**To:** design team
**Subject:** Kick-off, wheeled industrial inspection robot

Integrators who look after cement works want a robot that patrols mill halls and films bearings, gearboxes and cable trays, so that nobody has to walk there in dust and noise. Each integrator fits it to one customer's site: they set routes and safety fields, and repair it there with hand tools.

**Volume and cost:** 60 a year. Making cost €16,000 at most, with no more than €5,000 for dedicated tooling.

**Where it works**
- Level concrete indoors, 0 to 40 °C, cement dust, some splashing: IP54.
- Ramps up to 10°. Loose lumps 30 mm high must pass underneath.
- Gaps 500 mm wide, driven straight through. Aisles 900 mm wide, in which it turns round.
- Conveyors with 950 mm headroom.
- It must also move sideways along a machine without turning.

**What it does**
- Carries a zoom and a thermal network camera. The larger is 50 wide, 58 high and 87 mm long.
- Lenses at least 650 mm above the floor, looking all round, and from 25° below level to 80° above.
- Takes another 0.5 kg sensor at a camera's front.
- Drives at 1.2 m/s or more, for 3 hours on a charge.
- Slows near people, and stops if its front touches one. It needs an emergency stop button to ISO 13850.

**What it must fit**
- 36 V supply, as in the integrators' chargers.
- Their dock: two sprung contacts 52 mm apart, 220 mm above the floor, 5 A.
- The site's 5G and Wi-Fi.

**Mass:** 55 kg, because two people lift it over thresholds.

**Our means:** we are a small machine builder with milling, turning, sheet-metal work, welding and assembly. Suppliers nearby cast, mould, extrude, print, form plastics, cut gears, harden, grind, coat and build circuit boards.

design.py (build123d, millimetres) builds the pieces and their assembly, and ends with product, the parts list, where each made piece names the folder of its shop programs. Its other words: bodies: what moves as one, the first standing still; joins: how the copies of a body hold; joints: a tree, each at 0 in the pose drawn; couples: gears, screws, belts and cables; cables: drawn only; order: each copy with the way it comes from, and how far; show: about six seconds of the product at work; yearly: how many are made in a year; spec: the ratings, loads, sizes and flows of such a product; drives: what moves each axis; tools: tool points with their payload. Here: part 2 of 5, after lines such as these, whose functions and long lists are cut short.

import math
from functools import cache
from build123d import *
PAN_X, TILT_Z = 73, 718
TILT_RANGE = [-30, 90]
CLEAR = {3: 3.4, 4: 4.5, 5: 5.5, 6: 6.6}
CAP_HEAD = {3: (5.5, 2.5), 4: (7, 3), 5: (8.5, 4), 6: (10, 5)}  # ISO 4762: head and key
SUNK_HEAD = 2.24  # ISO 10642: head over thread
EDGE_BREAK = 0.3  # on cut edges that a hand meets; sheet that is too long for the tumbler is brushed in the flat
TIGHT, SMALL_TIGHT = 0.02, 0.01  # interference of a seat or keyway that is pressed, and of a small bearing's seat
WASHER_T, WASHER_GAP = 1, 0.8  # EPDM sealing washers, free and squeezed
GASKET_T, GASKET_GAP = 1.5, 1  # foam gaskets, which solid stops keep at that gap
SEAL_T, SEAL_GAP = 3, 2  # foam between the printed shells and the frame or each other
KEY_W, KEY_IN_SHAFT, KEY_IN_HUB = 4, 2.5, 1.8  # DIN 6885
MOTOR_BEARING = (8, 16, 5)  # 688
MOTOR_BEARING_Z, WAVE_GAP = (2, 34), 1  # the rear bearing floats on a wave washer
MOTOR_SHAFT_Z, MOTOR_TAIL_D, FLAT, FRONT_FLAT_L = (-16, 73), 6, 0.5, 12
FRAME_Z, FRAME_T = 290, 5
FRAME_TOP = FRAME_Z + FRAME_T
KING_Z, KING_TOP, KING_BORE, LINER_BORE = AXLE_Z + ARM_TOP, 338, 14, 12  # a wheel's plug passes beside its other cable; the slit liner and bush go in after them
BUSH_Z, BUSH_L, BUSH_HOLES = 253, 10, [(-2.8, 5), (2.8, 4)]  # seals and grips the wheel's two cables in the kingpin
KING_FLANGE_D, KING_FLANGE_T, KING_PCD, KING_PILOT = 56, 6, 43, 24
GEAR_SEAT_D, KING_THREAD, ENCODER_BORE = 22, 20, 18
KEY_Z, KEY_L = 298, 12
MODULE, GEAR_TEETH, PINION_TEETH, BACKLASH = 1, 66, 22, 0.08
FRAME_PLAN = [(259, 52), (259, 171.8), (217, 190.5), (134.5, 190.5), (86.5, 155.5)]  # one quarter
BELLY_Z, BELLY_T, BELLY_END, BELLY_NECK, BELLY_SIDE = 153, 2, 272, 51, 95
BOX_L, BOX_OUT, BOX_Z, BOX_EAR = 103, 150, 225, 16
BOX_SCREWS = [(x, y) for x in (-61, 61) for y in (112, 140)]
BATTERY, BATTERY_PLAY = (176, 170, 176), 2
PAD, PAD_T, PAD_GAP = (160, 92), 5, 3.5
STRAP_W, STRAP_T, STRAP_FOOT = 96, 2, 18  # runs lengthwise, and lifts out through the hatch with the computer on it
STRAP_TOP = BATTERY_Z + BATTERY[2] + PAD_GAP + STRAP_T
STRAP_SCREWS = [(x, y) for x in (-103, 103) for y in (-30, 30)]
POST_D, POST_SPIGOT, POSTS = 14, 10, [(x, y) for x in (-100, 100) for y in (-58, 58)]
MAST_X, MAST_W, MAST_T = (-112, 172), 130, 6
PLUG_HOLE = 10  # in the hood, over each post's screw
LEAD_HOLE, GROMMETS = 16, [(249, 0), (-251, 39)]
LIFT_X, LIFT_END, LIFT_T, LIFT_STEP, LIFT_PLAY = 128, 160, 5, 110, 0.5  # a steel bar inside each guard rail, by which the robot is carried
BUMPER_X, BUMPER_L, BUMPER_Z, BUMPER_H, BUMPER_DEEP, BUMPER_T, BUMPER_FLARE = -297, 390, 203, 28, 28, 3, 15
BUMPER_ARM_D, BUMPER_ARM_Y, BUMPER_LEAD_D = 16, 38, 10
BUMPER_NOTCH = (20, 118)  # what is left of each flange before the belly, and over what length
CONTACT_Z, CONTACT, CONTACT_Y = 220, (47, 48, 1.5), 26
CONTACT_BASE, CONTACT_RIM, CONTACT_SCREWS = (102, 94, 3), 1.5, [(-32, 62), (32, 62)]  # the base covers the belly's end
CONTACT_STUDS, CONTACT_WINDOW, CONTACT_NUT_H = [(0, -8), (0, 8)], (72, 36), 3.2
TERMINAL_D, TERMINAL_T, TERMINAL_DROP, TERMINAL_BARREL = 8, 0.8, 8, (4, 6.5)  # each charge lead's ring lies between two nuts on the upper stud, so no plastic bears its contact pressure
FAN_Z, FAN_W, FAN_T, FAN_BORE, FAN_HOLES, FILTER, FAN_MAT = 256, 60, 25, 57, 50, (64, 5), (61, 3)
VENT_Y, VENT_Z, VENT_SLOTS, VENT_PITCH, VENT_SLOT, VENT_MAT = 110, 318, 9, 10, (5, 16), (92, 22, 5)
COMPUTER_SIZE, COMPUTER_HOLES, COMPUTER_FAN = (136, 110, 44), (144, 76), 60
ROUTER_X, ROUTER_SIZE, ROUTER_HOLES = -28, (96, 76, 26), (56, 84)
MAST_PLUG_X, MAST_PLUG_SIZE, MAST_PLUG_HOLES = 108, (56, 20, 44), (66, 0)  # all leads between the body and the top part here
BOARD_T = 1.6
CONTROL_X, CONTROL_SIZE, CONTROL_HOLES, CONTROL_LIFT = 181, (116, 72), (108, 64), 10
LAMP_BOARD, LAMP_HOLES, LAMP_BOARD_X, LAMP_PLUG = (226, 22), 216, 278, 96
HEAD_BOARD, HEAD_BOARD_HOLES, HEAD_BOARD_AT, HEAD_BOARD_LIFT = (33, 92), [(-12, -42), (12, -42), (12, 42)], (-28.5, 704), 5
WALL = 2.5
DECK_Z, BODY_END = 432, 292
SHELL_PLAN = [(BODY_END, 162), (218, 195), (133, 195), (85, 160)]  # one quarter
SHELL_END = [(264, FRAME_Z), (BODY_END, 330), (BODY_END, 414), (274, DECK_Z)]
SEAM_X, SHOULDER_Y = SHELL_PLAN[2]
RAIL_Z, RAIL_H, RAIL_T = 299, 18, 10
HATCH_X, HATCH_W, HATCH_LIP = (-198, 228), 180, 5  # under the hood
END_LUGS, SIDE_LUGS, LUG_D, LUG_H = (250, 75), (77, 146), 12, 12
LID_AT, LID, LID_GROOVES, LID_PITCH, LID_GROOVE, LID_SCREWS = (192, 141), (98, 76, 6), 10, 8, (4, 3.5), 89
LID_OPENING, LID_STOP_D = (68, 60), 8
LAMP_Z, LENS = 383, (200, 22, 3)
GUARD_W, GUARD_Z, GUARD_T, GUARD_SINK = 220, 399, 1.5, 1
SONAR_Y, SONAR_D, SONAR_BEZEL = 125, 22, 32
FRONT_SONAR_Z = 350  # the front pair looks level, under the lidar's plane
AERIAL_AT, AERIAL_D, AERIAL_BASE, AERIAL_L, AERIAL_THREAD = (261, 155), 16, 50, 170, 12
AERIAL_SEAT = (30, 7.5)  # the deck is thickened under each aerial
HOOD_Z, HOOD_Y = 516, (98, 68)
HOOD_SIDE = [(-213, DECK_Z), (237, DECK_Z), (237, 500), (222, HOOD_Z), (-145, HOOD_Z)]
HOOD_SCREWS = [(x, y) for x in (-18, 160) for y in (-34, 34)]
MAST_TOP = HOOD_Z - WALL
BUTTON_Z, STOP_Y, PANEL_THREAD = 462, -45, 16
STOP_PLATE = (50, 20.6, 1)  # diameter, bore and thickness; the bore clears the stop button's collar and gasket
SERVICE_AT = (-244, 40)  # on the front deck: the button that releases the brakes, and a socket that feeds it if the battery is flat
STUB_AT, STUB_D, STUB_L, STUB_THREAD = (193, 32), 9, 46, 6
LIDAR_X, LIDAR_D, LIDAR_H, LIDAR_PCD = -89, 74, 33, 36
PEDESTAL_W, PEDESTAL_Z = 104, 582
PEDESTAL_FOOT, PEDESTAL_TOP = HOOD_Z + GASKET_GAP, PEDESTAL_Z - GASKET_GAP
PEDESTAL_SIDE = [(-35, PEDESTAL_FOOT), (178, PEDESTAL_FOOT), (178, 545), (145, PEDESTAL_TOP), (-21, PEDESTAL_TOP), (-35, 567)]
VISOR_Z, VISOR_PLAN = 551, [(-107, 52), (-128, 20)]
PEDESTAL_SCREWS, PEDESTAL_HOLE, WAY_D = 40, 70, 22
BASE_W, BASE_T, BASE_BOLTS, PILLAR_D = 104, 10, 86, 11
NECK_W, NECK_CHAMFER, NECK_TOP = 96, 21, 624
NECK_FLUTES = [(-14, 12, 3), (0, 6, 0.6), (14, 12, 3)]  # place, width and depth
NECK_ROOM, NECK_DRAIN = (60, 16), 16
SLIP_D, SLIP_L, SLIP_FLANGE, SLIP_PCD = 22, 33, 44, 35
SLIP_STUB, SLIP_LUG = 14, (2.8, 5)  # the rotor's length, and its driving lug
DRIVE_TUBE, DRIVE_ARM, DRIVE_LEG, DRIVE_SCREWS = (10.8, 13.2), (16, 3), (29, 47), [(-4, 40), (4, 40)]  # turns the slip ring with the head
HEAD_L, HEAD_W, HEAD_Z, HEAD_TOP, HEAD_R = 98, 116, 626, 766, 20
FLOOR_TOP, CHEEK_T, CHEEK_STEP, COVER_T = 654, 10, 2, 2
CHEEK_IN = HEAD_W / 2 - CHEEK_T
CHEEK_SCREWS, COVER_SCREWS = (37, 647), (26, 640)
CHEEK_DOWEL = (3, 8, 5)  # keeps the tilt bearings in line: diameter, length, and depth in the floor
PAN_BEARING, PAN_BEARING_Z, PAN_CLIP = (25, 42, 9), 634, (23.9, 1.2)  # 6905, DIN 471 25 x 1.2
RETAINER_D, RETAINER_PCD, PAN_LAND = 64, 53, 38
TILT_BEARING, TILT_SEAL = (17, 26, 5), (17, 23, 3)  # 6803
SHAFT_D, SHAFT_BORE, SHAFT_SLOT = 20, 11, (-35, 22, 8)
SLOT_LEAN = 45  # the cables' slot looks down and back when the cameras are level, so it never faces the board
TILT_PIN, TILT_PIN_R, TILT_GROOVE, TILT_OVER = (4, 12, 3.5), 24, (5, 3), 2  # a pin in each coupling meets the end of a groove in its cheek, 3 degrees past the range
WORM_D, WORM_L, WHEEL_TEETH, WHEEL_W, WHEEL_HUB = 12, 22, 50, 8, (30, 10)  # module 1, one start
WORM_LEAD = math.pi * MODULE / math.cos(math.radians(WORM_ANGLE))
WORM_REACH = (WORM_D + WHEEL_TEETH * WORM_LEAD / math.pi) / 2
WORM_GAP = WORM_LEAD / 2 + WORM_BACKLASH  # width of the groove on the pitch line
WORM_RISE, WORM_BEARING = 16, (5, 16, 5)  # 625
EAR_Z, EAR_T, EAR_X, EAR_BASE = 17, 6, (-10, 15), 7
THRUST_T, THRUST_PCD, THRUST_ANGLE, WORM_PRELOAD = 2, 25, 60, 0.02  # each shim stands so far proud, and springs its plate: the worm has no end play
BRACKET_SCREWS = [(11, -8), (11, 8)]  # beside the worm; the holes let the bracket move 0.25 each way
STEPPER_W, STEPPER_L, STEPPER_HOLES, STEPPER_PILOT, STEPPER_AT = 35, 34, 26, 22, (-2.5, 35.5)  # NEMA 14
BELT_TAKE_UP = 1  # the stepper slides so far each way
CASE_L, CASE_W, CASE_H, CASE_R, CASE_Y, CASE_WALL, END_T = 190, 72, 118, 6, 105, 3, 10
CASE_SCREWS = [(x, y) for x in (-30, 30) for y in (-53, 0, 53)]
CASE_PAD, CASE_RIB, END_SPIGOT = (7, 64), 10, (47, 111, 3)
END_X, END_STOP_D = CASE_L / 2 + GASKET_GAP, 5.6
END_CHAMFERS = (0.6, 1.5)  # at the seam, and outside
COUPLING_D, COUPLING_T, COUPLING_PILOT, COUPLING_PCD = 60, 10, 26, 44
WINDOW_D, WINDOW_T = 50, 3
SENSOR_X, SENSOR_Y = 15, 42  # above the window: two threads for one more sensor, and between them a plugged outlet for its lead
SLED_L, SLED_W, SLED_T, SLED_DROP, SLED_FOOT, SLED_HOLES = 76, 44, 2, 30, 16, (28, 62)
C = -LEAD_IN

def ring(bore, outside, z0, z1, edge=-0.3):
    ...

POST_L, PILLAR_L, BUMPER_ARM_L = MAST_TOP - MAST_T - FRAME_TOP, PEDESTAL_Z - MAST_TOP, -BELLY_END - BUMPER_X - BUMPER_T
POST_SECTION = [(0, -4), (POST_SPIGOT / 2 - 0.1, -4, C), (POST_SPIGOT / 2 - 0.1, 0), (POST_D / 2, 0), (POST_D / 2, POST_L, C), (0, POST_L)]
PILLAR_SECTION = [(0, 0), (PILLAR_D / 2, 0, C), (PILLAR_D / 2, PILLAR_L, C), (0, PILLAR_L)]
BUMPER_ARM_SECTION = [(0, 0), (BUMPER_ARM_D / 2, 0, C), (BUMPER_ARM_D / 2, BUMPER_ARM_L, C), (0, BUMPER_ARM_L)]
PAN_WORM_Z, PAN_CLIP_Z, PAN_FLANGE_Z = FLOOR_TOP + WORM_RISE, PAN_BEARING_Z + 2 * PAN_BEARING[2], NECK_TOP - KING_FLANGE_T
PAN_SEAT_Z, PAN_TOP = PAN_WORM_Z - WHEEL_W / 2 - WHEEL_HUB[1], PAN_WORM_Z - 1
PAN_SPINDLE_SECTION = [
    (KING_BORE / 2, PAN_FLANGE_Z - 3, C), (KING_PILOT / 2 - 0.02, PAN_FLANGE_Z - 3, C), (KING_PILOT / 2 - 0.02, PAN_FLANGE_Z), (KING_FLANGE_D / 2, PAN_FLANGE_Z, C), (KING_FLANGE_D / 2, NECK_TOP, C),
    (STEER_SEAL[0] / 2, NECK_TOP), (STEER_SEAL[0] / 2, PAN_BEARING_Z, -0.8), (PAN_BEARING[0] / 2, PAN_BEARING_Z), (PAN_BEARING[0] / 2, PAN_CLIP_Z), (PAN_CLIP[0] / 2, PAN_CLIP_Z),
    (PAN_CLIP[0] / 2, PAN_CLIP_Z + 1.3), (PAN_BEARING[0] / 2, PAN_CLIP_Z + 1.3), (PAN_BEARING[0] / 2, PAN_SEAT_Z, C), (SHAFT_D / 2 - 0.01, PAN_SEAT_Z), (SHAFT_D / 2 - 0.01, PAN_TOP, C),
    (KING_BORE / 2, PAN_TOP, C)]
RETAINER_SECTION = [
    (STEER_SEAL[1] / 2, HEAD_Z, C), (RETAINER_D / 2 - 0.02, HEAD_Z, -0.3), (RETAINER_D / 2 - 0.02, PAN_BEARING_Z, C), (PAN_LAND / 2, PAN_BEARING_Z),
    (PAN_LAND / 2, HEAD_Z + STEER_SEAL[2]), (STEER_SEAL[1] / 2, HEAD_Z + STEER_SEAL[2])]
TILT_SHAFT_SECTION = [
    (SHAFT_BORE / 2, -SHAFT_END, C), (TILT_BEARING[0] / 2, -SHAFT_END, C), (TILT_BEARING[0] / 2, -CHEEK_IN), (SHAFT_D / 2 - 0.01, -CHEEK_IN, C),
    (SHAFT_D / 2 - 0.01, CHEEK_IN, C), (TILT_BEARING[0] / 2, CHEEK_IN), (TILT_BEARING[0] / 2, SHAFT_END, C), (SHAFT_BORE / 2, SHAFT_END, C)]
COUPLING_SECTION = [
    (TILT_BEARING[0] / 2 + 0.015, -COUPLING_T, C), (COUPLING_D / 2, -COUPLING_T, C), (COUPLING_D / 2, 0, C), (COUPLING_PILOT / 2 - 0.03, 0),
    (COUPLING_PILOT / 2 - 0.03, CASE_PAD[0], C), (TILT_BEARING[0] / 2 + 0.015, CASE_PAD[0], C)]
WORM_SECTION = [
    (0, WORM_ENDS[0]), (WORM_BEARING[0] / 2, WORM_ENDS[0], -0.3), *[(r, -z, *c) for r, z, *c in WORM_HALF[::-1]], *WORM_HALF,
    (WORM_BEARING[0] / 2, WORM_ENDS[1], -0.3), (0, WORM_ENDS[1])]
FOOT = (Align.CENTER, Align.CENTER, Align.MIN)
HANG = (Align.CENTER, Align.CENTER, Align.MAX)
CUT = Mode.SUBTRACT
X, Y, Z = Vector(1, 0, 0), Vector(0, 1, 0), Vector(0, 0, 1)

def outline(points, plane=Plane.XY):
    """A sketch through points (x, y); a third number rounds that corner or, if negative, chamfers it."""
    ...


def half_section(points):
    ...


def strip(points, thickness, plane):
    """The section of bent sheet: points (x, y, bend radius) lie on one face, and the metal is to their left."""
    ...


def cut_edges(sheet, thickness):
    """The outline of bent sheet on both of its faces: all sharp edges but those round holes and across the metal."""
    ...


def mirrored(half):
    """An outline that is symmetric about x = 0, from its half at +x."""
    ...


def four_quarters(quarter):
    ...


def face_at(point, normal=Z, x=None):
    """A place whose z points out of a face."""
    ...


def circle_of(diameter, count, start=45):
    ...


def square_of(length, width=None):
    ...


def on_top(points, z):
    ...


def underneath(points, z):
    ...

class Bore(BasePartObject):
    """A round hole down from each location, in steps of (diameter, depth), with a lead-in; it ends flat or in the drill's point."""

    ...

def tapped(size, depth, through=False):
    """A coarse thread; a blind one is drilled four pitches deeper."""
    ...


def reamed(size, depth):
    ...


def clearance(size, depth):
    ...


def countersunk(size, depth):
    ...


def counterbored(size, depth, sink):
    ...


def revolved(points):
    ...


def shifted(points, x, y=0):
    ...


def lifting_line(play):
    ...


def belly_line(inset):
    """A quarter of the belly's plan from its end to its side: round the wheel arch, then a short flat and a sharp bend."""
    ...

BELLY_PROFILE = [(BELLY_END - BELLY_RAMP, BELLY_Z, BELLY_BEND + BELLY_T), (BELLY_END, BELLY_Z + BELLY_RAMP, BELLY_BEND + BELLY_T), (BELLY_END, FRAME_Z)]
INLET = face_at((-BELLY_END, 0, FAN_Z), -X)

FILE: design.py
def make_belly_floor():
    with BuildPart() as floor:
        extrude(strip(mirrored(BELLY_PROFILE[::-1])[::-1], BELLY_T, Plane.XZ), amount=BELLY_SIDE, both=True)
        extrude(outline(four_quarters(belly_line(BELLY_T + 0.1)), Plane.XY.offset(BELLY_Z)), amount=FRAME_Z - BELLY_Z, mode=Mode.INTERSECT)
        rear = Plane((BELLY_END, 0, CONTACT_Z), x_dir=Y, z_dir=X)
        with BuildSketch(rear):
            RectangleRounded(*CONTACT_WINDOW, 4)
        extrude(amount=-BELLY_T, mode=CUT)
        with Locations(rear):
            with Locations(CONTACT_SCREWS):
                Bore((4.2, BELLY_T), lead=0)  # for M3 clinch nuts
        with Locations(face_at((-BELLY_END, 0, BUMPER_Z + 3), -X)):
            Bore((BUMPER_LEAD_D, BELLY_T), lead=0)
        with Locations(INLET):
            Bore((FAN_BORE, BELLY_T), lead=0)
            with Locations(square_of(FAN_HOLES)):
                clearance(4, BELLY_T)
    return floor.part


def make_side_box():
    """The cover of the contactor, or of the converter, under the waist."""
    t, r, half, inner = BELLY_T, 2 * BELLY_T, BOX_L / 2, BELLY_SIDE + 0.5
    section = mirrored([(half + BOX_EAR, FRAME_Z - t), (half, FRAME_Z - t, t), (half, BOX_Z, r)])[::-1]
    with BuildPart() as box:
        extrude(strip(section, t, Plane.XZ.offset(-inner)), amount=BOX_OUT - r - inner, dir=Y)
        extrude(strip([(BOX_OUT - r - 1, BOX_Z), (BOX_OUT, BOX_Z, r), (BOX_OUT, BOX_Z + r + 1)], t, Plane.YZ), amount=half - r - 0.5, both=True)
        with Locations((0, BOX_OUT, BOX_Z + r + 0.5)):
            Box(BOX_L, t, FRAME_Z - BOX_Z - r - 0.5, align=(Align.CENTER, Align.MAX, Align.MIN))
        with Locations(on_top(BOX_SCREWS, FRAME_Z)):
            clearance(4, t)
    return box.part


def make_post():
    with BuildPart() as post:
        revolve(half_section(POST_SECTION), Axis.Z)
        with Locations((0, 0, POST_L)):
            tapped(4, 12)
    return post.part


def make_pillar():
    with BuildPart() as pillar:
        revolve(half_section(PILLAR_SECTION), Axis.Z)
        with Locations(Pos(0, 0, PILLAR_L), face_at((0, 0, 0), -Z)):
            tapped(6, 13)
    return pillar.part


PILLARS = shifted(square_of(BASE_BOLTS), PAN_X)
PEDESTAL_HOLES = shifted(square_of(PEDESTAL_SCREWS), PAN_X)
LIDAR_HOLES = shifted(circle_of(LIDAR_PCD, 3, 0), LIDAR_X)
ROUTER_SCREWS = shifted(square_of(*ROUTER_HOLES), ROUTER_X)
MAST_PLUG_SCREWS = [(MAST_PLUG_X, y) for y, _ in square_of(*MAST_PLUG_HOLES)]
HEAD_WAY, LIDAR_WAY = (PAN_X, 0), (LIDAR_X, 0)  # for the head's socket, and for the lidar's cables


def make_mast_plate():
    with BuildPart() as plate:
        with BuildSketch(Plane.XY.offset(MAST_TOP)):
            with Locations((sum(MAST_X) / 2, 0)):
                RectangleRounded(MAST_X[1] - MAST_X[0], MAST_W, 8)
            with Locations(LIDAR_WAY):
                Circle(LEAD_HOLE / 2, mode=CUT)
            with Locations(HEAD_WAY):
                Circle(PANEL_THREAD / 2 + 0.2, mode=CUT)
            with Locations(LIDAR_HOLES):
                Circle(4, mode=CUT)
            with Locations(PILLARS):
                Circle(CLEAR[6] / 2, mode=CUT)
        extrude(amount=-MAST_T)
        with Locations(on_top(POSTS, MAST_TOP)):
            countersunk(4, MAST_T)
        with Locations(on_top(HOOD_SCREWS + PEDESTAL_HOLES + ROUTER_SCREWS + MAST_PLUG_SCREWS, MAST_TOP)):
            tapped(4, MAST_T, through=True)
    return plate.part


def make_battery_strap():
    t, half = STRAP_T, BATTERY[0] / 2 + BATTERY_PLAY + 1
    section = mirrored([(half + t + STRAP_FOOT, FRAME_TOP), (half, FRAME_TOP, 2 * t), (half, STRAP_TOP - t, t)])[::-1]
    with BuildPart() as strap:
        extrude(strip(section, t, Plane.XZ), amount=STRAP_W / 2, both=True)
        with Locations(on_top(STRAP_SCREWS, FRAME_TOP + t)):
            clearance(4, t)
        with Locations(on_top(square_of(*COMPUTER_HOLES), STRAP_TOP)):
            Bore((5.4, t), lead=0)  # for M4 clinch nuts
    return strap.part


def make_battery_pad():
    with BuildPart() as pad:
        with BuildSketch():
            RectangleRounded(*PAD, 6)
        extrude(amount=PAD_T)
    return pad.part


def make_bumper_beam():
    t, x, h = BUMPER_T, BUMPER_X, BUMPER_H / 2
    flared = h + BUMPER_DEEP * math.tan(math.radians(BUMPER_FLARE))
    section = [(x + BUMPER_DEEP, BUMPER_Z + flared), (x, BUMPER_Z + h, 2 * t), (x, BUMPER_Z - h, 2 * t), (x + BUMPER_DEEP, BUMPER_Z - flared)]
    with BuildPart() as beam:
        extrude(strip(section, t, Plane.XZ), amount=BUMPER_L / 2, both=True)
        for side in (-1, 1):  # the flanges clear the belly's nose
            with BuildSketch(Plane((x, 0, BUMPER_Z + side * h), x_dir=Y, z_dir=(side * Z).rotate(Axis.Y, -side * BUMPER_FLARE))):
                with Locations((0, -side * BUMPER_NOTCH[0] * 2)):
                    RectangleRounded(BUMPER_NOTCH[1], BUMPER_NOTCH[0] * 2, 4)
            extrude(amount=2 * t, both=True, mode=CUT)
        chamfer(cut_edges(beam.part, t), EDGE_BREAK)
        with Locations(face_at((x, 0, BUMPER_Z), -X)):
            with Locations((-BUMPER_ARM_Y, 0), (BUMPER_ARM_Y, 0)):
                clearance(6, t)
            Bore((BUMPER_LEAD_D, t), lead=0)
    return beam.part


def make_bumper_arm():
    with BuildPart() as arm:
        revolve(half_section(BUMPER_ARM_SECTION), Axis.Z)
        with Locations((0, 0, BUMPER_ARM_L)):
            tapped(6, 11)
    return arm.part


STUDS = [p for x in (-CONTACT_Y, CONTACT_Y) for p in shifted(CONTACT_STUDS, x)]
UPPER_STUDS = STUDS[1::2]


def make_contact_base():
    """Insulates the charge contacts. Its screws are sunk, and far above them, so the copper meets the dock first."""
    with BuildPart() as base:
        with BuildSketch():
            with Locations((0, -CONTACT[1] / 2 - CONTACT_RIM)):
                RectangleRounded(*CONTACT_BASE[:2], 2, align=(Align.CENTER, Align.MIN))
            with Locations(STUDS):
                Circle(CLEAR[4] / 2, mode=CUT)
        extrude(amount=CONTACT_BASE[2])
        with Locations(on_top(CONTACT_SCREWS, CONTACT_BASE[2])):
            countersunk(3, CONTACT_BASE[2])
    return base.part


def make_charge_contact():
    with BuildPart() as contact:
        with BuildSketch():
            RectangleRounded(CONTACT[0], CONTACT[1], 2)
            with Locations(CONTACT_STUDS):
                Circle(2, mode=CUT)  # for M4 clinch studs
        extrude(amount=CONTACT[2])
    return contact.part


# ---------------------------------------------------------------- shell
def inset(points, by, plane):
    with BuildSketch(plane) as sketch:
        add(outline(points))
        if by:
            offset(amount=-by, kind=Kind.INTERSECTION)
    return sketch.sketch


def faceted(side, across, plane, wall=0):
    """A body from two of its outlines. With a wall it is the room inside, which is open at the bottom."""
    (x0, z0), (x1, z1), (x2, z2), (x3, z3) = side[0], side[-1], side[1], side[2]
    below = [(x0 - (x1 - x0) * 10 / (z1 - z0), z0 - 10), (x2 - (x3 - x2) * 10 / (z3 - z2), z2 - 10)] if wall else side[:2]
    with BuildPart() as body:
        extrude(inset(below + side[2:], wall, Plane.XZ), amount=SHOULDER_Y + 10, both=True)
        extrude(inset(across, wall, plane), amount=1000, both=True, mode=Mode.INTERSECT)
    return body.part


SHELL_SIDE = [(-SHELL_END[0][0], FRAME_Z), *SHELL_END, *[(-x, z) for x, z in SHELL_END[:0:-1]]]
CHIN = Vector(SHELL_END[1][1] - FRAME_Z, 0, SHELL_END[0][0] - BODY_END).normalized()
SONARS = [[face_at((x, y, z), facing) for y in (-SONAR_Y, SONAR_Y)] for x, z, facing in (
    ((SHELL_END[0][0] + BODY_END) / 2, (FRAME_Z + SHELL_END[1][1]) / 2, CHIN), (BODY_END, FRONT_SONAR_Z, X))]  # rear and front
VENTS = [face_at((SHELL_END[0][0] - (VENT_Z - FRAME_Z) * CHIN.Z / CHIN.X, y, VENT_Z), CHIN) for y in (-VENT_Y, VENT_Y)]
SERVICE = on_top([(SERVICE_AT[0], -SERVICE_AT[1]), SERVICE_AT], DECK_Z)
LID_HOLES = [p for y in (-LID_AT[1], LID_AT[1]) for p in shifted(square_of(LID_SCREWS, 0), LID_AT[0], y)]
LAMP_FACE = Plane((BODY_END, 0, LAMP_Z), x_dir=Y, z_dir=X)


@cache
def shell_blank():
    """The whole body shell, before it is parted at its creases into two ends and two sides."""
    plan, middle = four_quarters(SHELL_PLAN), (sum(HATCH_X) / 2, 0)
    with BuildPart() as shell:
        add(faceted(SHELL_SIDE, plan, Plane.XY))
        add(faceted(SHELL_SIDE, plan, Plane.XY, WALL), mode=CUT)
        with Locations([(x, 0, DECK_Z - WALL) for x in (-SEAM_X, SEAM_X)]):  # bonding flanges under the deck
            Box(2 * WALL, 2 * (SHOULDER_Y - 2 * WALL), 10, align=HANG)
        with BuildSketch(Plane.XY.offset(DECK_Z)):  # rain lip under the hood
            with Locations(middle):
                RectangleRounded(HATCH_X[1] - HATCH_X[0] + 2 * WALL, HATCH_W + 2 * WALL, 8 + WALL)
        extrude(amount=HATCH_LIP)
        with BuildSketch(Plane.XY.offset(DECK_Z)):
            with Locations(middle):
                RectangleRounded(HATCH_X[1] - HATCH_X[0], HATCH_W, 8)
        extrude(amount=20, both=True, mode=CUT)
    return shell.part


def end_shell(way):
    """An end of the shell, built at +x; the front one (way -1) is turned round, and has the vents and the brake release in place of the aerials."""
    lug_x, lug_y = END_LUGS
    with BuildPart() as shell:
        add(shell_blank().rotate(Axis.Z, 90 - 90 * way))
        split(bisect_by=Plane.YZ.offset(SEAM_X), keep=Keep.TOP)
        for y in (-lug_y, lug_y):
            extrude(outline([(lug_x - LUG_D / 2, FRAME_TOP), (266, FRAME_TOP), (266 + 0.7 * LUG_H, FRAME_TOP + LUG_H), (lug_x - LUG_D / 2, FRAME_TOP + LUG_H)], Plane.XZ.offset(y)), amount=LUG_D / 2, both=True)
        with Locations(underneath([(lug_x, -lug_y), (lug_x, lug_y)], FRAME_TOP)):
            Bore((5, 9), lead=0)  # for M4 inserts
        with Locations((BELLY_END, 0, FRAME_Z)):  # notch for the frame's tongue
            Box(40, 2 * (FRAME_PLAN[0][1] + SEAL_GAP), FRAME_T + SEAL_GAP, align=FOOT, mode=CUT)
        with BuildSketch(Plane.XY.offset(DECK_Z)):  # openings over the kingpins' cables and encoders
            with Locations((LID_AT[0], -LID_AT[1]), (LID_AT[0], LID_AT[1])):
                RectangleRounded(*LID_OPENING, 6)
        extrude(amount=-WALL, mode=CUT)
        with Locations(on_top(LID_HOLES, DECK_Z - WALL)):
            Cylinder(4.5, 3.5, align=HANG)
        with Locations(on_top(LID_HOLES, DECK_Z + GASKET_GAP)):
            Cylinder(LID_STOP_D / 2, GASKET_GAP, align=HANG)
            Bore((4, 5.5), lead=0)  # blind, for M3 inserts
        with BuildSketch(LAMP_FACE.offset(-WALL)):  # ledge behind the lens
            Rectangle(LENS[0] + 6, LENS[1] + 6)
        extrude(amount=-2)
        with BuildSketch(LAMP_FACE):
            RectangleRounded(LENS[0] + 0.4, LENS[1] + 0.4, 3)
        extrude(amount=-LENS[2], mode=CUT)
        with BuildSketch(LAMP_FACE):
            RectangleRounded(LENS[0] - 4, LENS[1] - 4, 2)
        extrude(amount=-WALL - 2, mode=CUT)
        bosses = [face_at((LAMP_BOARD_X + BOARD_T, y, LAMP_Z), -X) for y in (-LAMP_HOLES / 2, LAMP_HOLES / 2)]
        with Locations(bosses):
            Cylinder(4, BODY_END - WALL - LAMP_BOARD_X - BOARD_T, align=HANG)
            Bore((4, 8), lead=0)
        (x0, z0), (x1, z1) = SHELL_END[2:]
        extrude(strip([(x0, GUARD_Z - 0.3), (x0, z0), (x1 - 2, z1 + 2)], GUARD_SINK, Plane.XZ), amount=GUARD_W / 2 + 0.3, both=True, mode=CUT)
        with Locations(SONARS[way < 0]):
            Bore((SONAR_D + 0.4, WALL), lead=0)
        if way > 0:
            with Locations(on_top([(AERIAL_AT[0], -AERIAL_AT[1]), AERIAL_AT], DECK_Z)):
                Cylinder(AERIAL_SEAT[0] / 2, AERIAL_SEAT[1], align=HANG)
                Bore((AERIAL_THREAD + 0.4, AERIAL_SEAT[1]), lead=0)
        else:
            with Locations(VENTS):
                with GridLocations(VENT_PITCH, 0, VENT_SLOTS, 1):
                    Box(*VENT_SLOT, 2 * WALL + 1, mode=CUT)
            with Locations([Rot(0, 0, 180) * place for place in SERVICE]):
                Bore((PANEL_THREAD + 0.3, WALL), lead=0)
    return shell.part


def make_rear_shell():
    return end_shell(1)


def make_front_shell():
    return end_shell(-1)


def make_side_shell():
    lug_x, lug_y = SIDE_LUGS
    waist_x, waist_y = SHELL_PLAN[3]
    slant = (SEAM_X - waist_x) / (SHOULDER_Y - waist_y)
    with BuildPart() as shell:
        add(shell_blank())
        with Locations((0, 0, FRAME_Z)):
            Box(2 * SEAM_X, SHOULDER_Y, 200, align=(Align.CENTER, Align.MIN, Align.MIN), mode=Mode.INTERSECT)
        rail = mirrored([(SEAM_X - slant * RAIL_T, SHOULDER_Y - RAIL_T), (SEAM_X, SHOULDER_Y)])  # guard rail across the waist
        extrude(outline(rail, Plane.XY.offset(RAIL_Z)), amount=RAIL_H, dir=Z)
        core = strip(lifting_line(LIFT_PLAY), LIFT_T + 2 * LIFT_PLAY, Plane.XY.offset(FRAME_Z))  # slides over the lifting bar, whose legs are sealed in with mastic
        extrude(core, amount=RAIL_Z + RAIL_H - WALL - FRAME_Z, dir=Z, mode=CUT)
        with Locations([(x, lug_y - LUG_D / 2, FRAME_TOP) for x in (-lug_x, lug_x)]):
            Box(LUG_D, waist_y - lug_y + LUG_D / 2 - 1, LUG_H, align=(Align.CENTER, Align.MIN, Align.MIN))
        with Locations(underneath([(-lug_x, lug_y), (lug_x, lug_y)], FRAME_TOP)):
            Bore((5, 9), lead=0)  # for M4 inserts
    return shell.part


STUBS = [(STUB_AT[0], -STUB_AT[1]), STUB_AT]
BUTTON, STOP = [face_at((HOOD_SIDE[1][0], y, BUTTON_Z), X) for y in (0, STOP_Y)]


def make_hood():
    lean = (HOOD_Y[0] - HOOD_Y[1]) / (HOOD_Z - DECK_Z)
    across = mirrored([(HOOD_Y[0] + 20 * lean, DECK_Z - 20), (HOOD_Y[1], HOOD_Z)])
    with BuildPart() as hood:
        add(faceted(HOOD_SIDE, across, Plane.YZ))
        add(faceted(HOOD_SIDE, across, Plane.YZ, WALL), mode=CUT)
        split(bisect_by=Plane.XY.offset(DECK_Z + SEAL_GAP), keep=Keep.TOP)
        for points, d in ((PILLARS, PILLAR_D + 1), (HOOD_SCREWS + PEDESTAL_HOLES, CLEAR[4]), (STUBS, STUB_THREAD + 0.5), ([HEAD_WAY, LIDAR_WAY], WAY_D), (POSTS, PLUG_HOLE)):
            with Locations(on_top(points, HOOD_Z)):
                Bore((d, WALL), lead=0)
        with Locations(on_top(LIDAR_HOLES, HOOD_Z + GASKET_GAP)):
            Cylinder(4, GASKET_GAP, align=HANG)
            clearance(3, WALL + GASKET_GAP)
        with Locations(BUTTON, STOP):
            Bore((PANEL_THREAD + 0.3, WALL), lead=0)
    return hood.part


def make_stop_plate():
    """The stop button's yellow ground, glued to the hood."""
    outside, bore, t = STOP_PLATE
    with BuildPart() as plate:
        with BuildSketch():
            Circle(outside / 2)
            Circle(bore / 2, mode=CUT)
        extrude(amount=t)
    return plate.part


def make_pedestal():
    plan, (front, eave) = four_quarters([(BODY_END, PEDESTAL_W / 2)]), PEDESTAL_SIDE[-1]
    visor = [(front, PEDESTAL_W / 2), *VISOR_PLAN, *[(x, -y) for x, y in VISOR_PLAN[::-1]], (front, -PEDESTAL_W / 2)]
    with BuildPart() as pedestal:
        add(faceted(PEDESTAL_SIDE, plan, Plane.XY))
        add(faceted(PEDESTAL_SIDE, plan, Plane.XY, WALL), mode=CUT)
        extrude(outline(visor, Plane.XY.offset(VISOR_Z)), amount=eave - VISOR_Z, dir=Z)  # shelters the lidar
        extrude(inset(visor, WALL, Plane.XY.offset(VISOR_Z)), amount=eave - VISOR_Z - WALL, dir=Z, mode=CUT)
        with Locations((PAN_X, 0, PEDESTAL_FOOT)):  # floor web on its pad, screwed down through the opening above it
            Box(PEDESTAL_SCREWS + 16, PEDESTAL_W - WALL, WALL, align=FOOT)
            Box(PEDESTAL_SCREWS + 16, PEDESTAL_SCREWS + 16, GASKET_GAP, align=HANG)
        with Locations(on_top(PEDESTAL_HOLES, PEDESTAL_FOOT + WALL)):
            clearance(4, WALL + GASKET_GAP)
        with Locations((PAN_X, 0, PEDESTAL_FOOT + WALL)):
            Bore((WAY_D, WALL + GASKET_GAP), lead=0)
        with Locations((PAN_X, 0, PEDESTAL_TOP)):
            Bore((PEDESTAL_HOLE, WALL), lead=0)
        with Locations(on_top(PILLARS, PEDESTAL_TOP)):
            Bore((PILLAR_D + 0.6, WALL), lead=0)
    return pedestal.part


def make_ribbed_lid():
    with BuildPart() as lid:
        with BuildSketch():
            RectangleRounded(LID[0], LID[1], 3)
        extrude(amount=LID[2])
        with Locations((0, 0, LID[2])):
            with GridLocations(LID_PITCH, 0, LID_GROOVES, 1):
                Box(LID_GROOVE[0], LID[1], LID_GROOVE[1], align=HANG, mode=CUT)
        with Locations(on_top(square_of(LID_SCREWS, 0), LID[2])):
            countersunk(3, LID[2])
    return lid.part


def make_lid_gasket():
    with BuildPart() as gasket:
        with BuildSketch():
            RectangleRounded(LID_SCREWS - LID_STOP_D - 1, LID[1] - 1, 3)
            RectangleRounded(*LID_OPENING, 6, mode=CUT)
        extrude(amount=GASKET_T)
    return gasket.part


def make_hood_seal():
    """Lies on the deck round its rain lip, under the hood's edge."""
    (x0, _), (x1, _), lip = *HOOD_SIDE[:2], WALL + 0.3
    with BuildPart() as seal:
        with BuildSketch():
            with Locations(((x0 + x1) / 2, 0)):
                RectangleRounded(x1 - x0, 2 * HOOD_Y[0], 1)
            with Locations((sum(HATCH_X) / 2, 0)):
                RectangleRounded(HATCH_X[1] - HATCH_X[0] + 2 * lip, HATCH_W + 2 * lip, 8 + lip, mode=CUT)
        extrude(amount=SEAL_T)
    return seal.part


def make_pedestal_gasket():
    (x0, _), (x1, _) = PEDESTAL_SIDE[:2]
    with BuildPart() as gasket:
        with BuildSketch():
            with Locations(((x0 + x1) / 2, 0)):
                RectangleRounded(x1 - x0, PEDESTAL_W, 1)
                RectangleRounded(x1 - x0 - 12, BASE_BOLTS + PILLAR_D + 0.4, 3, mode=CUT)
        extrude(amount=GASKET_T)
    return gasket.part


def make_base_gasket():
    with BuildPart() as gasket:
        with BuildSketch():
            RectangleRounded(BASE_W, BASE_W, 4)
            RectangleRounded(BASE_BOLTS + PILLAR_D + 1, BASE_BOLTS + PILLAR_D + 1, PILLAR_D / 2 + 0.5, mode=CUT)
        extrude(amount=GASKET_T)
    return gasket.part


def make_lidar_gasket():
    with BuildPart() as gasket:
        with BuildSketch():
            Circle(LIDAR_D / 2 - 1)
            Circle(LIDAR_D / 2 - 7, mode=CUT)
        extrude(amount=GASKET_T)
    return gasket.part


def make_edge_guard():
    (x0, z0), (x1, z1), proud = *SHELL_END[2:], GUARD_T - GUARD_SINK
    face = [(x0 + proud, GUARD_Z), (x0 + proud, z0 + proud * math.tan(math.pi / 8), 2 * GUARD_T), (x1 + proud * math.sqrt(2), z1)]
    with BuildPart() as guard:
        extrude(strip(face, GUARD_T, Plane.XZ), amount=GUARD_W / 2, both=True)
        chamfer(cut_edges(guard.part, GUARD_T), EDGE_BREAK)
    return guard.part


def make_lamp_lens():
    with BuildPart() as lens:
        with BuildSketch():
            RectangleRounded(LENS[0], LENS[1], 3)
        extrude(amount=LENS[2])
    return lens.part

def bare_board(size, holes):
    with BuildPart() as board:
        with BuildSketch():
            Rectangle(*size)
            with Locations(holes):
                Circle(1.6, mode=CUT)
        extrude(amount=BOARD_T)
    return board.part


def make_lamp_board():
    return bare_board(LAMP_BOARD, square_of(LAMP_HOLES, 0))


def make_control_board():
    return bare_board(CONTROL_SIZE, square_of(*CONTROL_HOLES))


def make_head_board():
    return bare_board(HEAD_BOARD, HEAD_BOARD_HOLES)


# ---------------------------------------------------------------- head
SLIP_HOLES, RETAINER_HOLES = circle_of(SLIP_PCD, 3, 0), circle_of(RETAINER_PCD, 3, 60)
PAN_BRACKET_HOLES = [(WORM_REACH + x, -z) for x, z in BRACKET_SCREWS]
PAN_SET_Z = PAN_SEAT_Z + WHEEL_HUB[1] / 2
TILT_WORM_Y = CHEEK_IN - WORM_RISE
TILT_FLATS = [(TILT_WORM_Y + WHEEL_W / 2 + WHEEL_HUB[1] / 2, SHAFT_D), *[(s * (CASE_Y - CASE_W / 2 - COUPLING_T / 2), TILT_BEARING[0]) for s in (-1, 1)]]
FLAT_W = 7
SLIP_Z = PEDESTAL_Z + NECK_ROOM[1]


def make_pan_base():
    with BuildPart() as base:
        with BuildSketch(Plane.XY.offset(PEDESTAL_Z)):
            RectangleRounded(BASE_W, BASE_W, 4)
        extrude(amount=BASE_T)
        with BuildSketch(Plane.XY.offset(PEDESTAL_Z + BASE_T)):
            add(outline(four_quarters([(NECK_W / 2, NECK_W / 2, -NECK_CHAMFER)])))
            for x, width, depth in NECK_FLUTES:
                radius = (width ** 2 / 4 + depth ** 2) / (2 * depth)
                with Locations([(x, side * (NECK_W / 2 + radius - depth)) for side in (-1, 1)]):
                    Circle(radius, mode=CUT)
        extrude(amount=NECK_TOP - PEDESTAL_Z - BASE_T)
        with Locations((0, 0, NECK_TOP)):
            Bore((KING_FLANGE_D + 1, KING_FLANGE_T), lead=0)
            Box(NECK_W, NECK_DRAIN, KING_FLANGE_T, align=(Align.MAX, Align.CENTER, Align.MAX), mode=CUT)  # drains that recess to the front
        with Locations((0, 0, PAN_FLANGE_Z)):
            Bore((KING_PILOT, PAN_FLANGE_Z - PEDESTAL_Z))
        with Locations(on_top(circle_of(KING_PCD, 4), PAN_FLANGE_Z)):
            tapped(5, 11)
        with Locations(underneath([(0, 0)], PEDESTAL_Z)):
            Bore(NECK_ROOM, lead=0)
        with Locations(underneath(SLIP_HOLES, SLIP_Z)):
            tapped(3, 7)
        with Locations(on_top(square_of(BASE_BOLTS), PEDESTAL_Z + BASE_T)):
            clearance(6, BASE_T)
    return base.part


def make_pan_spindle():
    with BuildPart() as spindle:
        revolve(half_section(PAN_SPINDLE_SECTION), Axis.Z)
        with Locations(on_top(circle_of(KING_PCD, 4), NECK_TOP)):
            countersunk(5, KING_FLANGE_T)
        with Locations(face_at((0, SHAFT_D / 2, PAN_SET_Z), Y)):
            Box(SHAFT_D, FLAT_W, FLAT, align=HANG, mode=CUT)
    return spindle.part


def make_slip_ring_driver():
    """Stands on the head's floor and reaches down the fixed spindle; its slot takes the rotor's lug, and the leads turn with it."""
    (bore, outside), (width, t), (leg, toe) = DRIVE_TUBE, DRIVE_ARM, DRIVE_LEG
    arm, mouth = PAN_WORM_Z + WHEEL_W / 2 + 1.5, SLIP_Z + SLIP_STUB - SLIP_LUG[1] - 2
    side = [(0, arm), (leg, arm), (leg, FLOOR_TOP), (toe, FLOOR_TOP), (toe, FLOOR_TOP + t), (leg + t, FLOOR_TOP + t, 2), (leg + t, arm + t, 3), (0, arm + t)]
    with BuildPart() as driver:
        extrude(outline(side, Plane.YZ), amount=width / 2, both=True)
        revolve(half_section([(0, mouth), (outside / 2, mouth, -0.3), (outside / 2, arm), (width / 2, arm), (width / 2, arm + t), (0, arm + t)]), Axis.Z)
        with Locations((0, 0, arm + t)):
            Bore((bore, arm + t - mouth), lead=1)
        with Locations((0, 0, mouth)):
            Box(outside, SLIP_LUG[0] + 0.6, SLIP_LUG[1] + 3, align=(Align.MIN, Align.CENTER, Align.MIN), mode=CUT)
        with Locations((0, width / 2 + 2, arm)):  # for the tie that holds the leads
            Box(4, 2, t, align=FOOT, mode=CUT)
        with Locations(on_top(DRIVE_SCREWS, FLOOR_TOP + t)):
            clearance(3, t)
    return driver.part


def make_seal_retainer():
    with BuildPart() as retainer:
        revolve(half_section(RETAINER_SECTION), Axis.Z)
        with Locations(underneath(RETAINER_HOLES, HEAD_Z)):
            countersunk(3, PAN_BEARING_Z - HEAD_Z)
    return retainer.part


CHEEK_PLACES = [face_at((x, s * (CHEEK_IN + CHEEK_STEP), CHEEK_SCREWS[1]), Y * s) for s in (-1, 1) for x in (-CHEEK_SCREWS[0], CHEEK_SCREWS[0])]
DOWEL_PLACES = [face_at((0, s * (CHEEK_IN + CHEEK_STEP), CHEEK_SCREWS[1]), Y * s) for s in (-1, 1)]
COVER_PLACES = [face_at((s * (HEAD_L / 2 - COVER_T), y, COVER_SCREWS[1]), X * s) for s in (-1, 1) for y in (-COVER_SCREWS[0], COVER_SCREWS[0])]


def make_head_floor():
    with BuildPart() as floor:
        with Locations((0, 0, HEAD_Z)):
            Box(HEAD_L - 2 * COVER_T - 0.2, 2 * (CHEEK_IN + CHEEK_STEP), FLOOR_TOP - HEAD_Z, align=FOOT)
        with Locations(underneath([(0, 0)], HEAD_Z)):
            Bore((RETAINER_D, PAN_BEARING_Z - HEAD_Z))
        with Locations(underneath([(0, 0)], PAN_BEARING_Z)):
            Bore((PAN_BEARING[1] - SMALL_TIGHT, PAN_CLIP_Z - PAN_BEARING_Z), (PAN_LAND, FLOOR_TOP - PAN_BEARING_Z))
        with Locations(underneath(RETAINER_HOLES, PAN_BEARING_Z)):
            tapped(3, 10)
        with Locations(on_top(PAN_BRACKET_HOLES, FLOOR_TOP)):
            tapped(4, 11)
        with Locations(on_top(DRIVE_SCREWS, FLOOR_TOP)):
            tapped(3, 8)
        with Locations(CHEEK_PLACES):
            tapped(5, 10)
        with Locations(DOWEL_PLACES):
            reamed(CHEEK_DOWEL[0], CHEEK_DOWEL[2])
        with Locations(COVER_PLACES):
            tapped(3, 7)
    return floor.part


def cheek(side):
    """A side plate of the head, with its inner face on z = 0, x as in the head and y up, or down in the right one."""
    profile = lambda by: mirrored([(HEAD_L / 2 - by, HEAD_Z - TILT_Z, 0 if by else 6), (HEAD_L / 2 - by, HEAD_TOP - by - TILT_Z, HEAD_R - by)])
    flip = lambda points: [(x, -side * y, *r) for x, y, *r in points]
    pin_at = [circle_of(2 * TILT_PIN_R, 1, 90 + SLOT_LEAN - tilt)[0] for tilt in (TILT_RANGE[0] - TILT_OVER, 0, TILT_RANGE[1] + TILT_OVER)]
    with BuildPart() as plate:
        extrude(outline(flip(profile(0)), Plane.XY.offset(CHEEK_STEP)), amount=CHEEK_T - CHEEK_STEP, dir=Z)
        raised = [(x, max(y, FLOOR_TOP - TILT_Z), *r) for x, y, *r in profile(COVER_T + 0.1 + GASKET_GAP)]  # rests on the floor, and backs the cover's seal
        extrude(outline(flip(raised)), amount=CHEEK_STEP, dir=Z)
        with Locations(underneath([(0, 0)], 0)):
            Bore((TILT_BEARING[1] - SMALL_TIGHT, TILT_BEARING[2] + 0.05), (TILT_SEAL[1], CHEEK_T))
        with Locations(on_top(flip([(x, CHEEK_SCREWS[1] - TILT_Z) for x in (-CHEEK_SCREWS[0], CHEEK_SCREWS[0])]), CHEEK_T)):
            counterbored(5, CHEEK_T, 4)
        with Locations(underneath(flip([(0, CHEEK_SCREWS[1] - TILT_Z)]), CHEEK_STEP)):
            reamed(CHEEK_DOWEL[0] + 0.02, CHEEK_DOWEL[1] - CHEEK_DOWEL[2] + 0.5)
        with BuildSketch(Plane.XY.offset(CHEEK_T)):  # the ends of this groove stop the cameras
            SlotArc(Edge.make_three_point_arc(*flip(pin_at)), TILT_GROOVE[0])
        extrude(amount=-TILT_GROOVE[1], mode=CUT)
        if side > 0:
            with Locations(underneath(flip([(-WORM_REACH - x, z) for x, z in BRACKET_SCREWS]), 0)):
                tapped(4, CHEEK_T, through=True)
        else:
            with Locations(underneath([(HEAD_BOARD_AT[0] - x, HEAD_BOARD_AT[1] + y - TILT_Z) for x, y in HEAD_BOARD_HOLES], 0)):
                tapped(3, 6)
    return plate.part


def make_left_cheek():
    return cheek(-1)


def make_right_cheek():
    return cheek(1)


def make_head_cover():
    section = mirrored([(HEAD_L / 2 - 0.1, HEAD_Z), (HEAD_L / 2 - 0.1, HEAD_TOP - 0.1, HEAD_R - 0.1)])
    with BuildPart() as cover:
        extrude(strip(section, COVER_T, Plane.XZ), amount=CHEEK_IN + CHEEK_STEP - 0.4, both=True)
        with Locations([place * Pos(0, 0, COVER_T) for place in COVER_PLACES]):
            clearance(3, COVER_T + 1)
    return cover.part


def make_tilt_shaft():
    middle, length, width = SHAFT_SLOT
    with BuildPart() as shaft:
        revolve(half_section(TILT_SHAFT_SECTION), Axis.Z)
        for z, d in TILT_FLATS:
            with Locations(face_at((0, d / 2, z), Y)):
                Box(d, FLAT_W, FLAT, align=HANG, mode=CUT)
        with BuildSketch(Plane.XZ):  # the cameras' cables come in here
            with Locations((0, middle)):
                SlotOverall(length, width, rotation=90)
        extrude(amount=-SHAFT_D, mode=CUT)
    return shaft.part


def make_worm():
    root, tip, flank = WORM_D / 2 - 1.25 * MODULE, WORM_D / 2 + 1.2 * MODULE, math.tan(math.radians(20))
    groove = [(r, s * (WORM_GAP / 2 + (r - WORM_D / 2) * flank)) for r, s in ((root, -1), (tip, -1), (tip, 1), (root, 1))]
    turn = sweep(half_section(groove), Helix(WORM_LEAD, WORM_LEAD, WORM_D / 2), is_frenet=True)
    with BuildPart() as worm:
        revolve(half_section(WORM_SECTION), Axis.Z)
        for k in range(-4, 4):
            with Locations((0, 0, k * WORM_LEAD)):
                add(turn, mode=CUT)
    return worm.part


def make_worm_bracket():
    """z is the worm's axis; the wheel lies at -x, and the foot at -y."""
    (x0, x1), (mx, my), half = EAR_X, STEPPER_AT, STEPPER_W / 2
    with BuildPart() as bracket:
        low, high, out, far = -WORM_RISE, x1, EAR_Z + EAR_T, my + half + BELT_TAKE_UP
        side = [(low, -out), (high, -out), (high, -EAR_Z), (low + EAR_BASE, -EAR_Z, 5.5), (low + EAR_BASE, EAR_Z, 5.5), (far, EAR_Z), (far, out), (low, out)]
        extrude(outline(side, Plane.YZ.offset(x0)), amount=x1 - x0, dir=X)
        with Locations((x0, far, EAR_Z)):
            Box(x0 - mx + half, STEPPER_W + BELT_TAKE_UP, EAR_T, align=(Align.MAX, Align.MAX, Align.MIN))
        with Locations(Pos(0, 0, out), face_at((0, 0, -out), -Z)):
            Bore((WORM_BEARING[1] - SMALL_TIGHT, out), lead=0.3)
        for x, y in circle_of(THRUST_PCD, 2, THRUST_ANGLE):  # through the ears, and blind in the foot
            with Locations(Pos(x, y, out), face_at((x, y, -out), -Z)):
                tapped(3, EAR_T + (y < 0), through=y > 0)
        with BuildSketch(Plane.XY.offset(out)):  # slots, to tighten the belt
            with Locations((mx, my)):
                SlotCenterToCenter(2 * BELT_TAKE_UP, STEPPER_PILOT + 0.4, rotation=90)
                with Locations(square_of(STEPPER_HOLES)):
                    SlotCenterToCenter(2 * BELT_TAKE_UP, CLEAR[3], rotation=90)
        extrude(amount=-EAR_T, mode=CUT)
        with Locations([face_at((x, low, z), -Y) for x, z in BRACKET_SCREWS]):
            clearance(4, EAR_BASE)
    return bracket.part


def make_thrust_plate():
    with BuildPart() as plate:
        with BuildSketch():
            Circle(WORM_BEARING[1] / 2 + 2)
            SlotCenterToCenter(THRUST_PCD, 9)
            Circle(WORM_BEARING[1] / 2 - 1.5, mode=CUT)
        extrude(amount=THRUST_T)
        with Locations(on_top(square_of(THRUST_PCD, 0), THRUST_T)):
            countersunk(3, THRUST_T)
    return plate.part


def make_coupling():
    with BuildPart() as coupling:
        revolve(half_section(COUPLING_SECTION), Axis.Z)
        with Locations(underneath(circle_of(COUPLING_PCD, 4), -COUPLING_T)):
            countersunk(4, COUPLING_T)
        with Locations(face_at((COUPLING_D / 2, 0, -COUPLING_T / 2), X)):
            Bore((5.5, 10), (5, COUPLING_D / 2), lead=0)
        with Locations(underneath([(-TILT_PIN_R, 0)], -COUPLING_T)):
            Bore((TILT_PIN[0] - SMALL_TIGHT, COUPLING_T), lead=0.3)
    return coupling.part


CASE_OUTSIDE = four_quarters([(CASE_W / 2, CASE_H / 2, CASE_R)])
IN_X, IN_Y = CASE_W / 2 - CASE_WALL, CASE_H / 2 - CASE_WALL
RIB_X, RIB_Y, PAD_X = CASE_W / 2 - CASE_RIB, CASE_H / 2 - CASE_RIB, CASE_W / 2 - CASE_PAD[0]
CASE_LUMP = [(IN_X, RIB_Y, 1), (RIB_X, RIB_Y, 3), (RIB_X, IN_Y, 1)]
CASE_HALF = [
    (RIB_X, CASE_RIB / 2, 3), (IN_X, CASE_RIB / 2, 1), *CASE_LUMP, *[(-x, y, r) for x, y, r in CASE_LUMP[::-1]],
    (-IN_X, CASE_PAD[1] / 2 + 4, 2), (-PAD_X, CASE_PAD[1] / 2, 2), (-PAD_X, CASE_RIB / 2, 1), (-RIB_X, CASE_RIB / 2, 1.5)]
CASE_INSIDE = CASE_HALF + [(x, -y, r) for x, y, r in CASE_HALF[::-1]]


def make_camera_case():
    """An extrusion along z, with six screw ribs, and a thick pad at -x for the coupling."""
    with BuildPart() as case:
        extrude(outline(CASE_OUTSIDE), amount=CASE_L / 2, both=True)
        extrude(outline(CASE_INSIDE), amount=CASE_L / 2, both=True, mode=CUT)
        with Locations(on_top(CASE_SCREWS, CASE_L / 2) + underneath(CASE_SCREWS, -CASE_L / 2)):
            tapped(3, 10)
        with Locations(face_at((-CASE_W / 2, 0, 0), -X)):
            Bore((COUPLING_PILOT, CASE_RIB))
            with Locations(circle_of(COUPLING_PCD, 4, 45 - SLOT_LEAN)):
                tapped(4, CASE_RIB, through=True)
    return case.part


SLED_SCREWS = [(x, -SLED_DROP - SLED_FOOT + 5) for x in (-14, 14)]


def case_end(window):
    width, height, depth = END_SPIGOT
    with BuildPart() as end:
        extrude(outline(CASE_OUTSIDE), amount=END_T)
        chamfer(end.faces().sort_by(Axis.Z)[-1].edges(), END_CHAMFERS[1])
        chamfer(end.faces().sort_by(Axis.Z)[0].edges(), END_CHAMFERS[0])
        with BuildSketch():
            RectangleRounded(width, height, 4)
        extrude(amount=-depth)
        with Locations(on_top(CASE_SCREWS, 0)):  # stops, which seat on the case through the gasket
            Cylinder(END_STOP_D / 2, GASKET_GAP, align=HANG)
        with Locations(on_top(CASE_SCREWS, END_T)):
            counterbored(3, END_T + GASKET_GAP, 3.2)
        if window:
            with Locations((0, 0, END_T)):
                Bore((WINDOW_D + 0.3, WINDOW_T + 1), (WINDOW_D - 6, END_T + depth))
            with Locations(on_top([(-SENSOR_X, SENSOR_Y), (SENSOR_X, SENSOR_Y)], END_T)):
                tapped(4, 6)
            with Locations((0, SENSOR_Y, END_T)):
                tapped(8, END_T + depth, through=True)
            with Locations(underneath(SLED_SCREWS, -depth)):
                tapped(3, 7)
        else:
            with BuildSketch(Plane.XY.offset(-depth)):
                RectangleRounded(width - 6, height - 6, 6)
            extrude(amount=END_T, mode=CUT)
    return end.part


def make_window_end():
    return case_end(True)


def make_rear_end():
    return case_end(False)


def make_case_gasket():
    with BuildPart() as gasket:
        with BuildSketch():
            RectangleRounded(CASE_W - 2 * END_CHAMFERS[0], CASE_H - 2 * END_CHAMFERS[0], CASE_R - END_CHAMFERS[0])
            RectangleRounded(END_SPIGOT[0] + 0.6, END_SPIGOT[1] + 0.6, 4, mode=CUT)
            with Locations(CASE_SCREWS):
                Circle(END_STOP_D / 2 + 0.3, mode=CUT)
        extrude(amount=GASKET_T)
    return gasket.part


def make_camera_sled():
    """In the window end's frame: its foot lies on the spigot, and its shelf runs back into the case."""
    t, z = SLED_T, -END_SPIGOT[2]
    with BuildPart() as sled:
        extrude(strip([(-SLED_DROP - SLED_FOOT, z), (-SLED_DROP, z, 2 * t), (-SLED_DROP, z - SLED_L)][::-1], t, Plane.YZ), amount=SLED_W / 2, both=True)
        with Locations(on_top(SLED_SCREWS, z)):
            clearance(3, t)
        with Locations([face_at((0, -SLED_DROP, z - h), Y) for h in SLED_HOLES]):
            clearance(3, t)
    return sled.part


# ---------------------------------------------------------------- bought: fasteners, bearings and seals
def screw(section, key, top):
    with BuildPart() as part:
        revolve(half_section(section), Axis.Z)
        with BuildSketch(Plane.XY.offset(top)):
            RegularPolygon(key / 2, 6, major_radius=False)
        extrude(amount=-0.6 * key, mode=CUT)
    return part.part


@cache
def cap_screw(d, length):
    head, key = CAP_HEAD[d]
    return screw([(0, -length), (d / 2, -length, -0.1 * d), (d / 2, 0), (head / 2, 0), (head / 2, d, -0.1 * d), (0, d)], key, d)


@cache
def sunk_screw(d, length):
    head = SUNK_HEAD * d
    return screw([(0, -length), (d / 2, -length, -0.1 * d), (d / 2, (d - head) / 2), (head / 2, 0), (0, 0)], {3: 2, 4: 2.5, 5: 3}[d], 0)


@cache
def button_screw(d, length):
    head, high = (1.9 if d < 6 else 1.75) * d, 0.55 * d
    return screw([(0, -length), (d / 2, -length, -0.1 * d), (d / 2, 0), (head / 2, 0), (head / 2 - 0.1 * d, 0.6 * high), (0.4 * d, high), (0, high)], {3: 2, 4: 2.5, 6: 4}[d], high)


@cache
def set_screw(d, length):
    return screw([(0, -length), (d / 2, -length, -0.12 * d), (d / 2, 0), (0, 0)], d / 2, 0)


@cache
def sleeve(bore, outside, z0, z1):
    return revolved(ring(bore, outside, z0, z1, 0))


@cache
def dowel(d, length):
    return revolved([(0, 0), (d / 2, 0, -0.3), (d / 2, length, -0.3), (0, length)])


@cache
def nut(d, flats, high):
    with BuildPart() as part:
        with BuildSketch():
            RegularPolygon(flats / 2, 6, major_radius=False)
            Circle(d / 2, mode=CUT)
        extrude(amount=high)
    return part.part


def clinch_nut(d):
    hole, outside, high = {3: (4.2, 6.3, 1.5), 4: (5.4, 7.9, 2)}[d]
    return revolved([(d / 2, -0.9), (hole / 2, -0.9), (hole / 2, 0), (outside / 2, 0), (outside / 2, high), (d / 2, high)])


def make_clinch_stud():
    return revolved([(0, 0), (2, 0), (2, 12, -0.3), (0, 12)])


def make_ring_terminal():
    barrel, length = TERMINAL_BARREL
    with BuildPart() as terminal:
        with BuildSketch():
            Circle(TERMINAL_D / 2)
            Rectangle(barrel - 1, TERMINAL_DROP, align=(Align.CENTER, Align.MIN))
            Circle(2.15, mode=CUT)  # for M4
        extrude(amount=TERMINAL_T)
        with Locations((0, TERMINAL_DROP)):
            Cylinder(barrel / 2, length, align=FOOT)
    return terminal.part


def make_lock_nut():
    with BuildPart() as part:  # KM 4
        revolve(half_section([(KING_THREAD / 2, 0), (16, 0, C), (16, 6, -2), (KING_THREAD / 2, 6)]), Axis.Z)
        with PolarLocations(16, 4):
            Box(4, 4, 6, align=FOOT, mode=CUT)
    return part.part


def make_wave_washer():
    with BuildPart() as washer:
        add(sleeve(13.4, MOTOR_BEARING[1] - 0.2, 0.35, 0.6))
        for start, z0, z1 in ((0, -0.2, 0.35), (60, 0.6, WAVE_GAP)):
            with Locations(on_top(circle_of(14.6, 3, start), z0)):
                Cylinder(0.55, z1 - z0, align=FOOT)
    return washer.part


def make_key():
    with BuildPart() as key:
        with BuildSketch(Plane.YZ):
            SlotOverall(KEY_L, KEY_W, rotation=90)
        extrude(amount=KEY_W)
    return key.part


@cache
def circlip(groove, thickness, width, gap):
    with BuildPart() as clip:
        with BuildSketch():
            Circle(groove / 2 + width)
            Circle(groove / 2, mode=CUT)
            Rectangle(groove + width, gap, align=(Align.MIN, Align.CENTER), mode=CUT)
        extrude(amount=thickness)
    return clip.part


@cache
def inner_ring(size):
    r, deep, b = size[0] / 2, (size[1] - size[0]) / 2, size[2]
    land, race = r + 0.32 * deep, r + 0.2 * deep
    return revolved([(r, 0, -0.25), (land, 0), (land, 0.25 * b), (race, 0.4 * b), (race, 0.6 * b), (land, 0.75 * b), (land, b), (r, b, -0.25)])


@cache
def outer_ring(size):
    r, deep, b, outside = size[0] / 2, (size[1] - size[0]) / 2, size[2], size[1] / 2
    land, race, lip = r + 0.32 * deep + 0.05, r + 0.2 * deep + 0.05, r + 0.7 * deep
    return revolved([(lip, 0), (outside, 0, -0.25), (outside, b, -0.25), (lip, b), (lip, b - 0.3), (land, b - 0.3), (land, 0.74 * b), (race, 0.59 * b), (race, 0.41 * b), (land, 0.26 * b), (land, 0.3), (lip, 0.3)])


@cache
def lip_seal(size):
    """Its air side lies on z = 0."""
    r, h, w = size[0] / 2, (size[1] - size[0]) / 2, size[2]
    shape = [(0.25, 0), (0.93, 0), (1, 0.1), (1, 0.9), (0.93, 1), (0.75, 1), (0.75, 0.3), (0.42, 0.3), (0.38, 0.9), (0.2, 0.9), (0, 0.72), (0.22, 0.3)]
    return revolved([(r + a * h, b * w) for a, b in shape])


def sealing_washer(thread, outside):
    """Drawn free, so that it stands in the wall below z = 0 by its squeeze."""
    return sleeve(thread + 0.2, outside, WASHER_GAP - WASHER_T, WASHER_GAP)


def make_frame_seal():
    """Foam tape on the frame's edge, from one tongue to the other."""
    line = mirrored([(FRAME_PLAN[0][0], FRAME_PLAN[0][1] + SEAL_T), *FRAME_PLAN[1:]])
    with BuildPart() as tape:
        extrude(strip(line[::-1], SEAL_T, Plane.XY.offset(FRAME_Z)), amount=FRAME_T, dir=Z)
    return tape.part


def make_tongue_seal():
    """Foam tape over the frame's tongue, in the shell's notch."""
    x, y = FRAME_PLAN[0]
    with BuildPart() as tape:
        extrude(strip(mirrored([(y, FRAME_Z), (y, FRAME_TOP)])[::-1], SEAL_T, Plane.YZ.offset(x)), amount=10, dir=X)
    return tape.part


def make_kingpin_bush():
    with BuildPart() as bush:
        revolve(half_section([(0, 0), (KING_BORE / 2 + 0.6, 0, -1), (KING_BORE / 2 + 0.6, BUSH_L), (0, BUSH_L)]), Axis.Z)
        for y, d in BUSH_HOLES:
            with Locations((0, y, BUSH_L)):
                Bore((d, BUSH_L), lead=0)
    return bush.part


def make_cover_seal():
    """Foam tape on a cheek's step."""
    by = COVER_T + 0.1 + GASKET_GAP
    line = mirrored([(HEAD_L / 2 - by, FLOOR_TOP), (HEAD_L / 2 - by, HEAD_TOP - by, HEAD_R - by)])
    with BuildPart() as tape:
        extrude(strip(line[::-1], GASKET_T, Plane.XZ), amount=CHEEK_STEP / 2, both=True)
    return tape.part


def make_hood_plug():
    r = PLUG_HOLE / 2 + 0.15
    return revolved([(0, 0.3 - WALL), (r, 0.3 - WALL, C), (r, 0), (r + 0.6, 0), (r + 0.6, 0.6, -0.4), (0, 0.6)])


def make_grommet(hole, t):
    r = hole / 2
    return revolved([(r - 2.5, -3, 0.5), (r - 0.5, -3), (r + 0.6, 0), (r, 0), (r, t), (r + 2, t), (r + 2, t + 2, 0.8), (r - 2.5, t + 2, 0.8)])
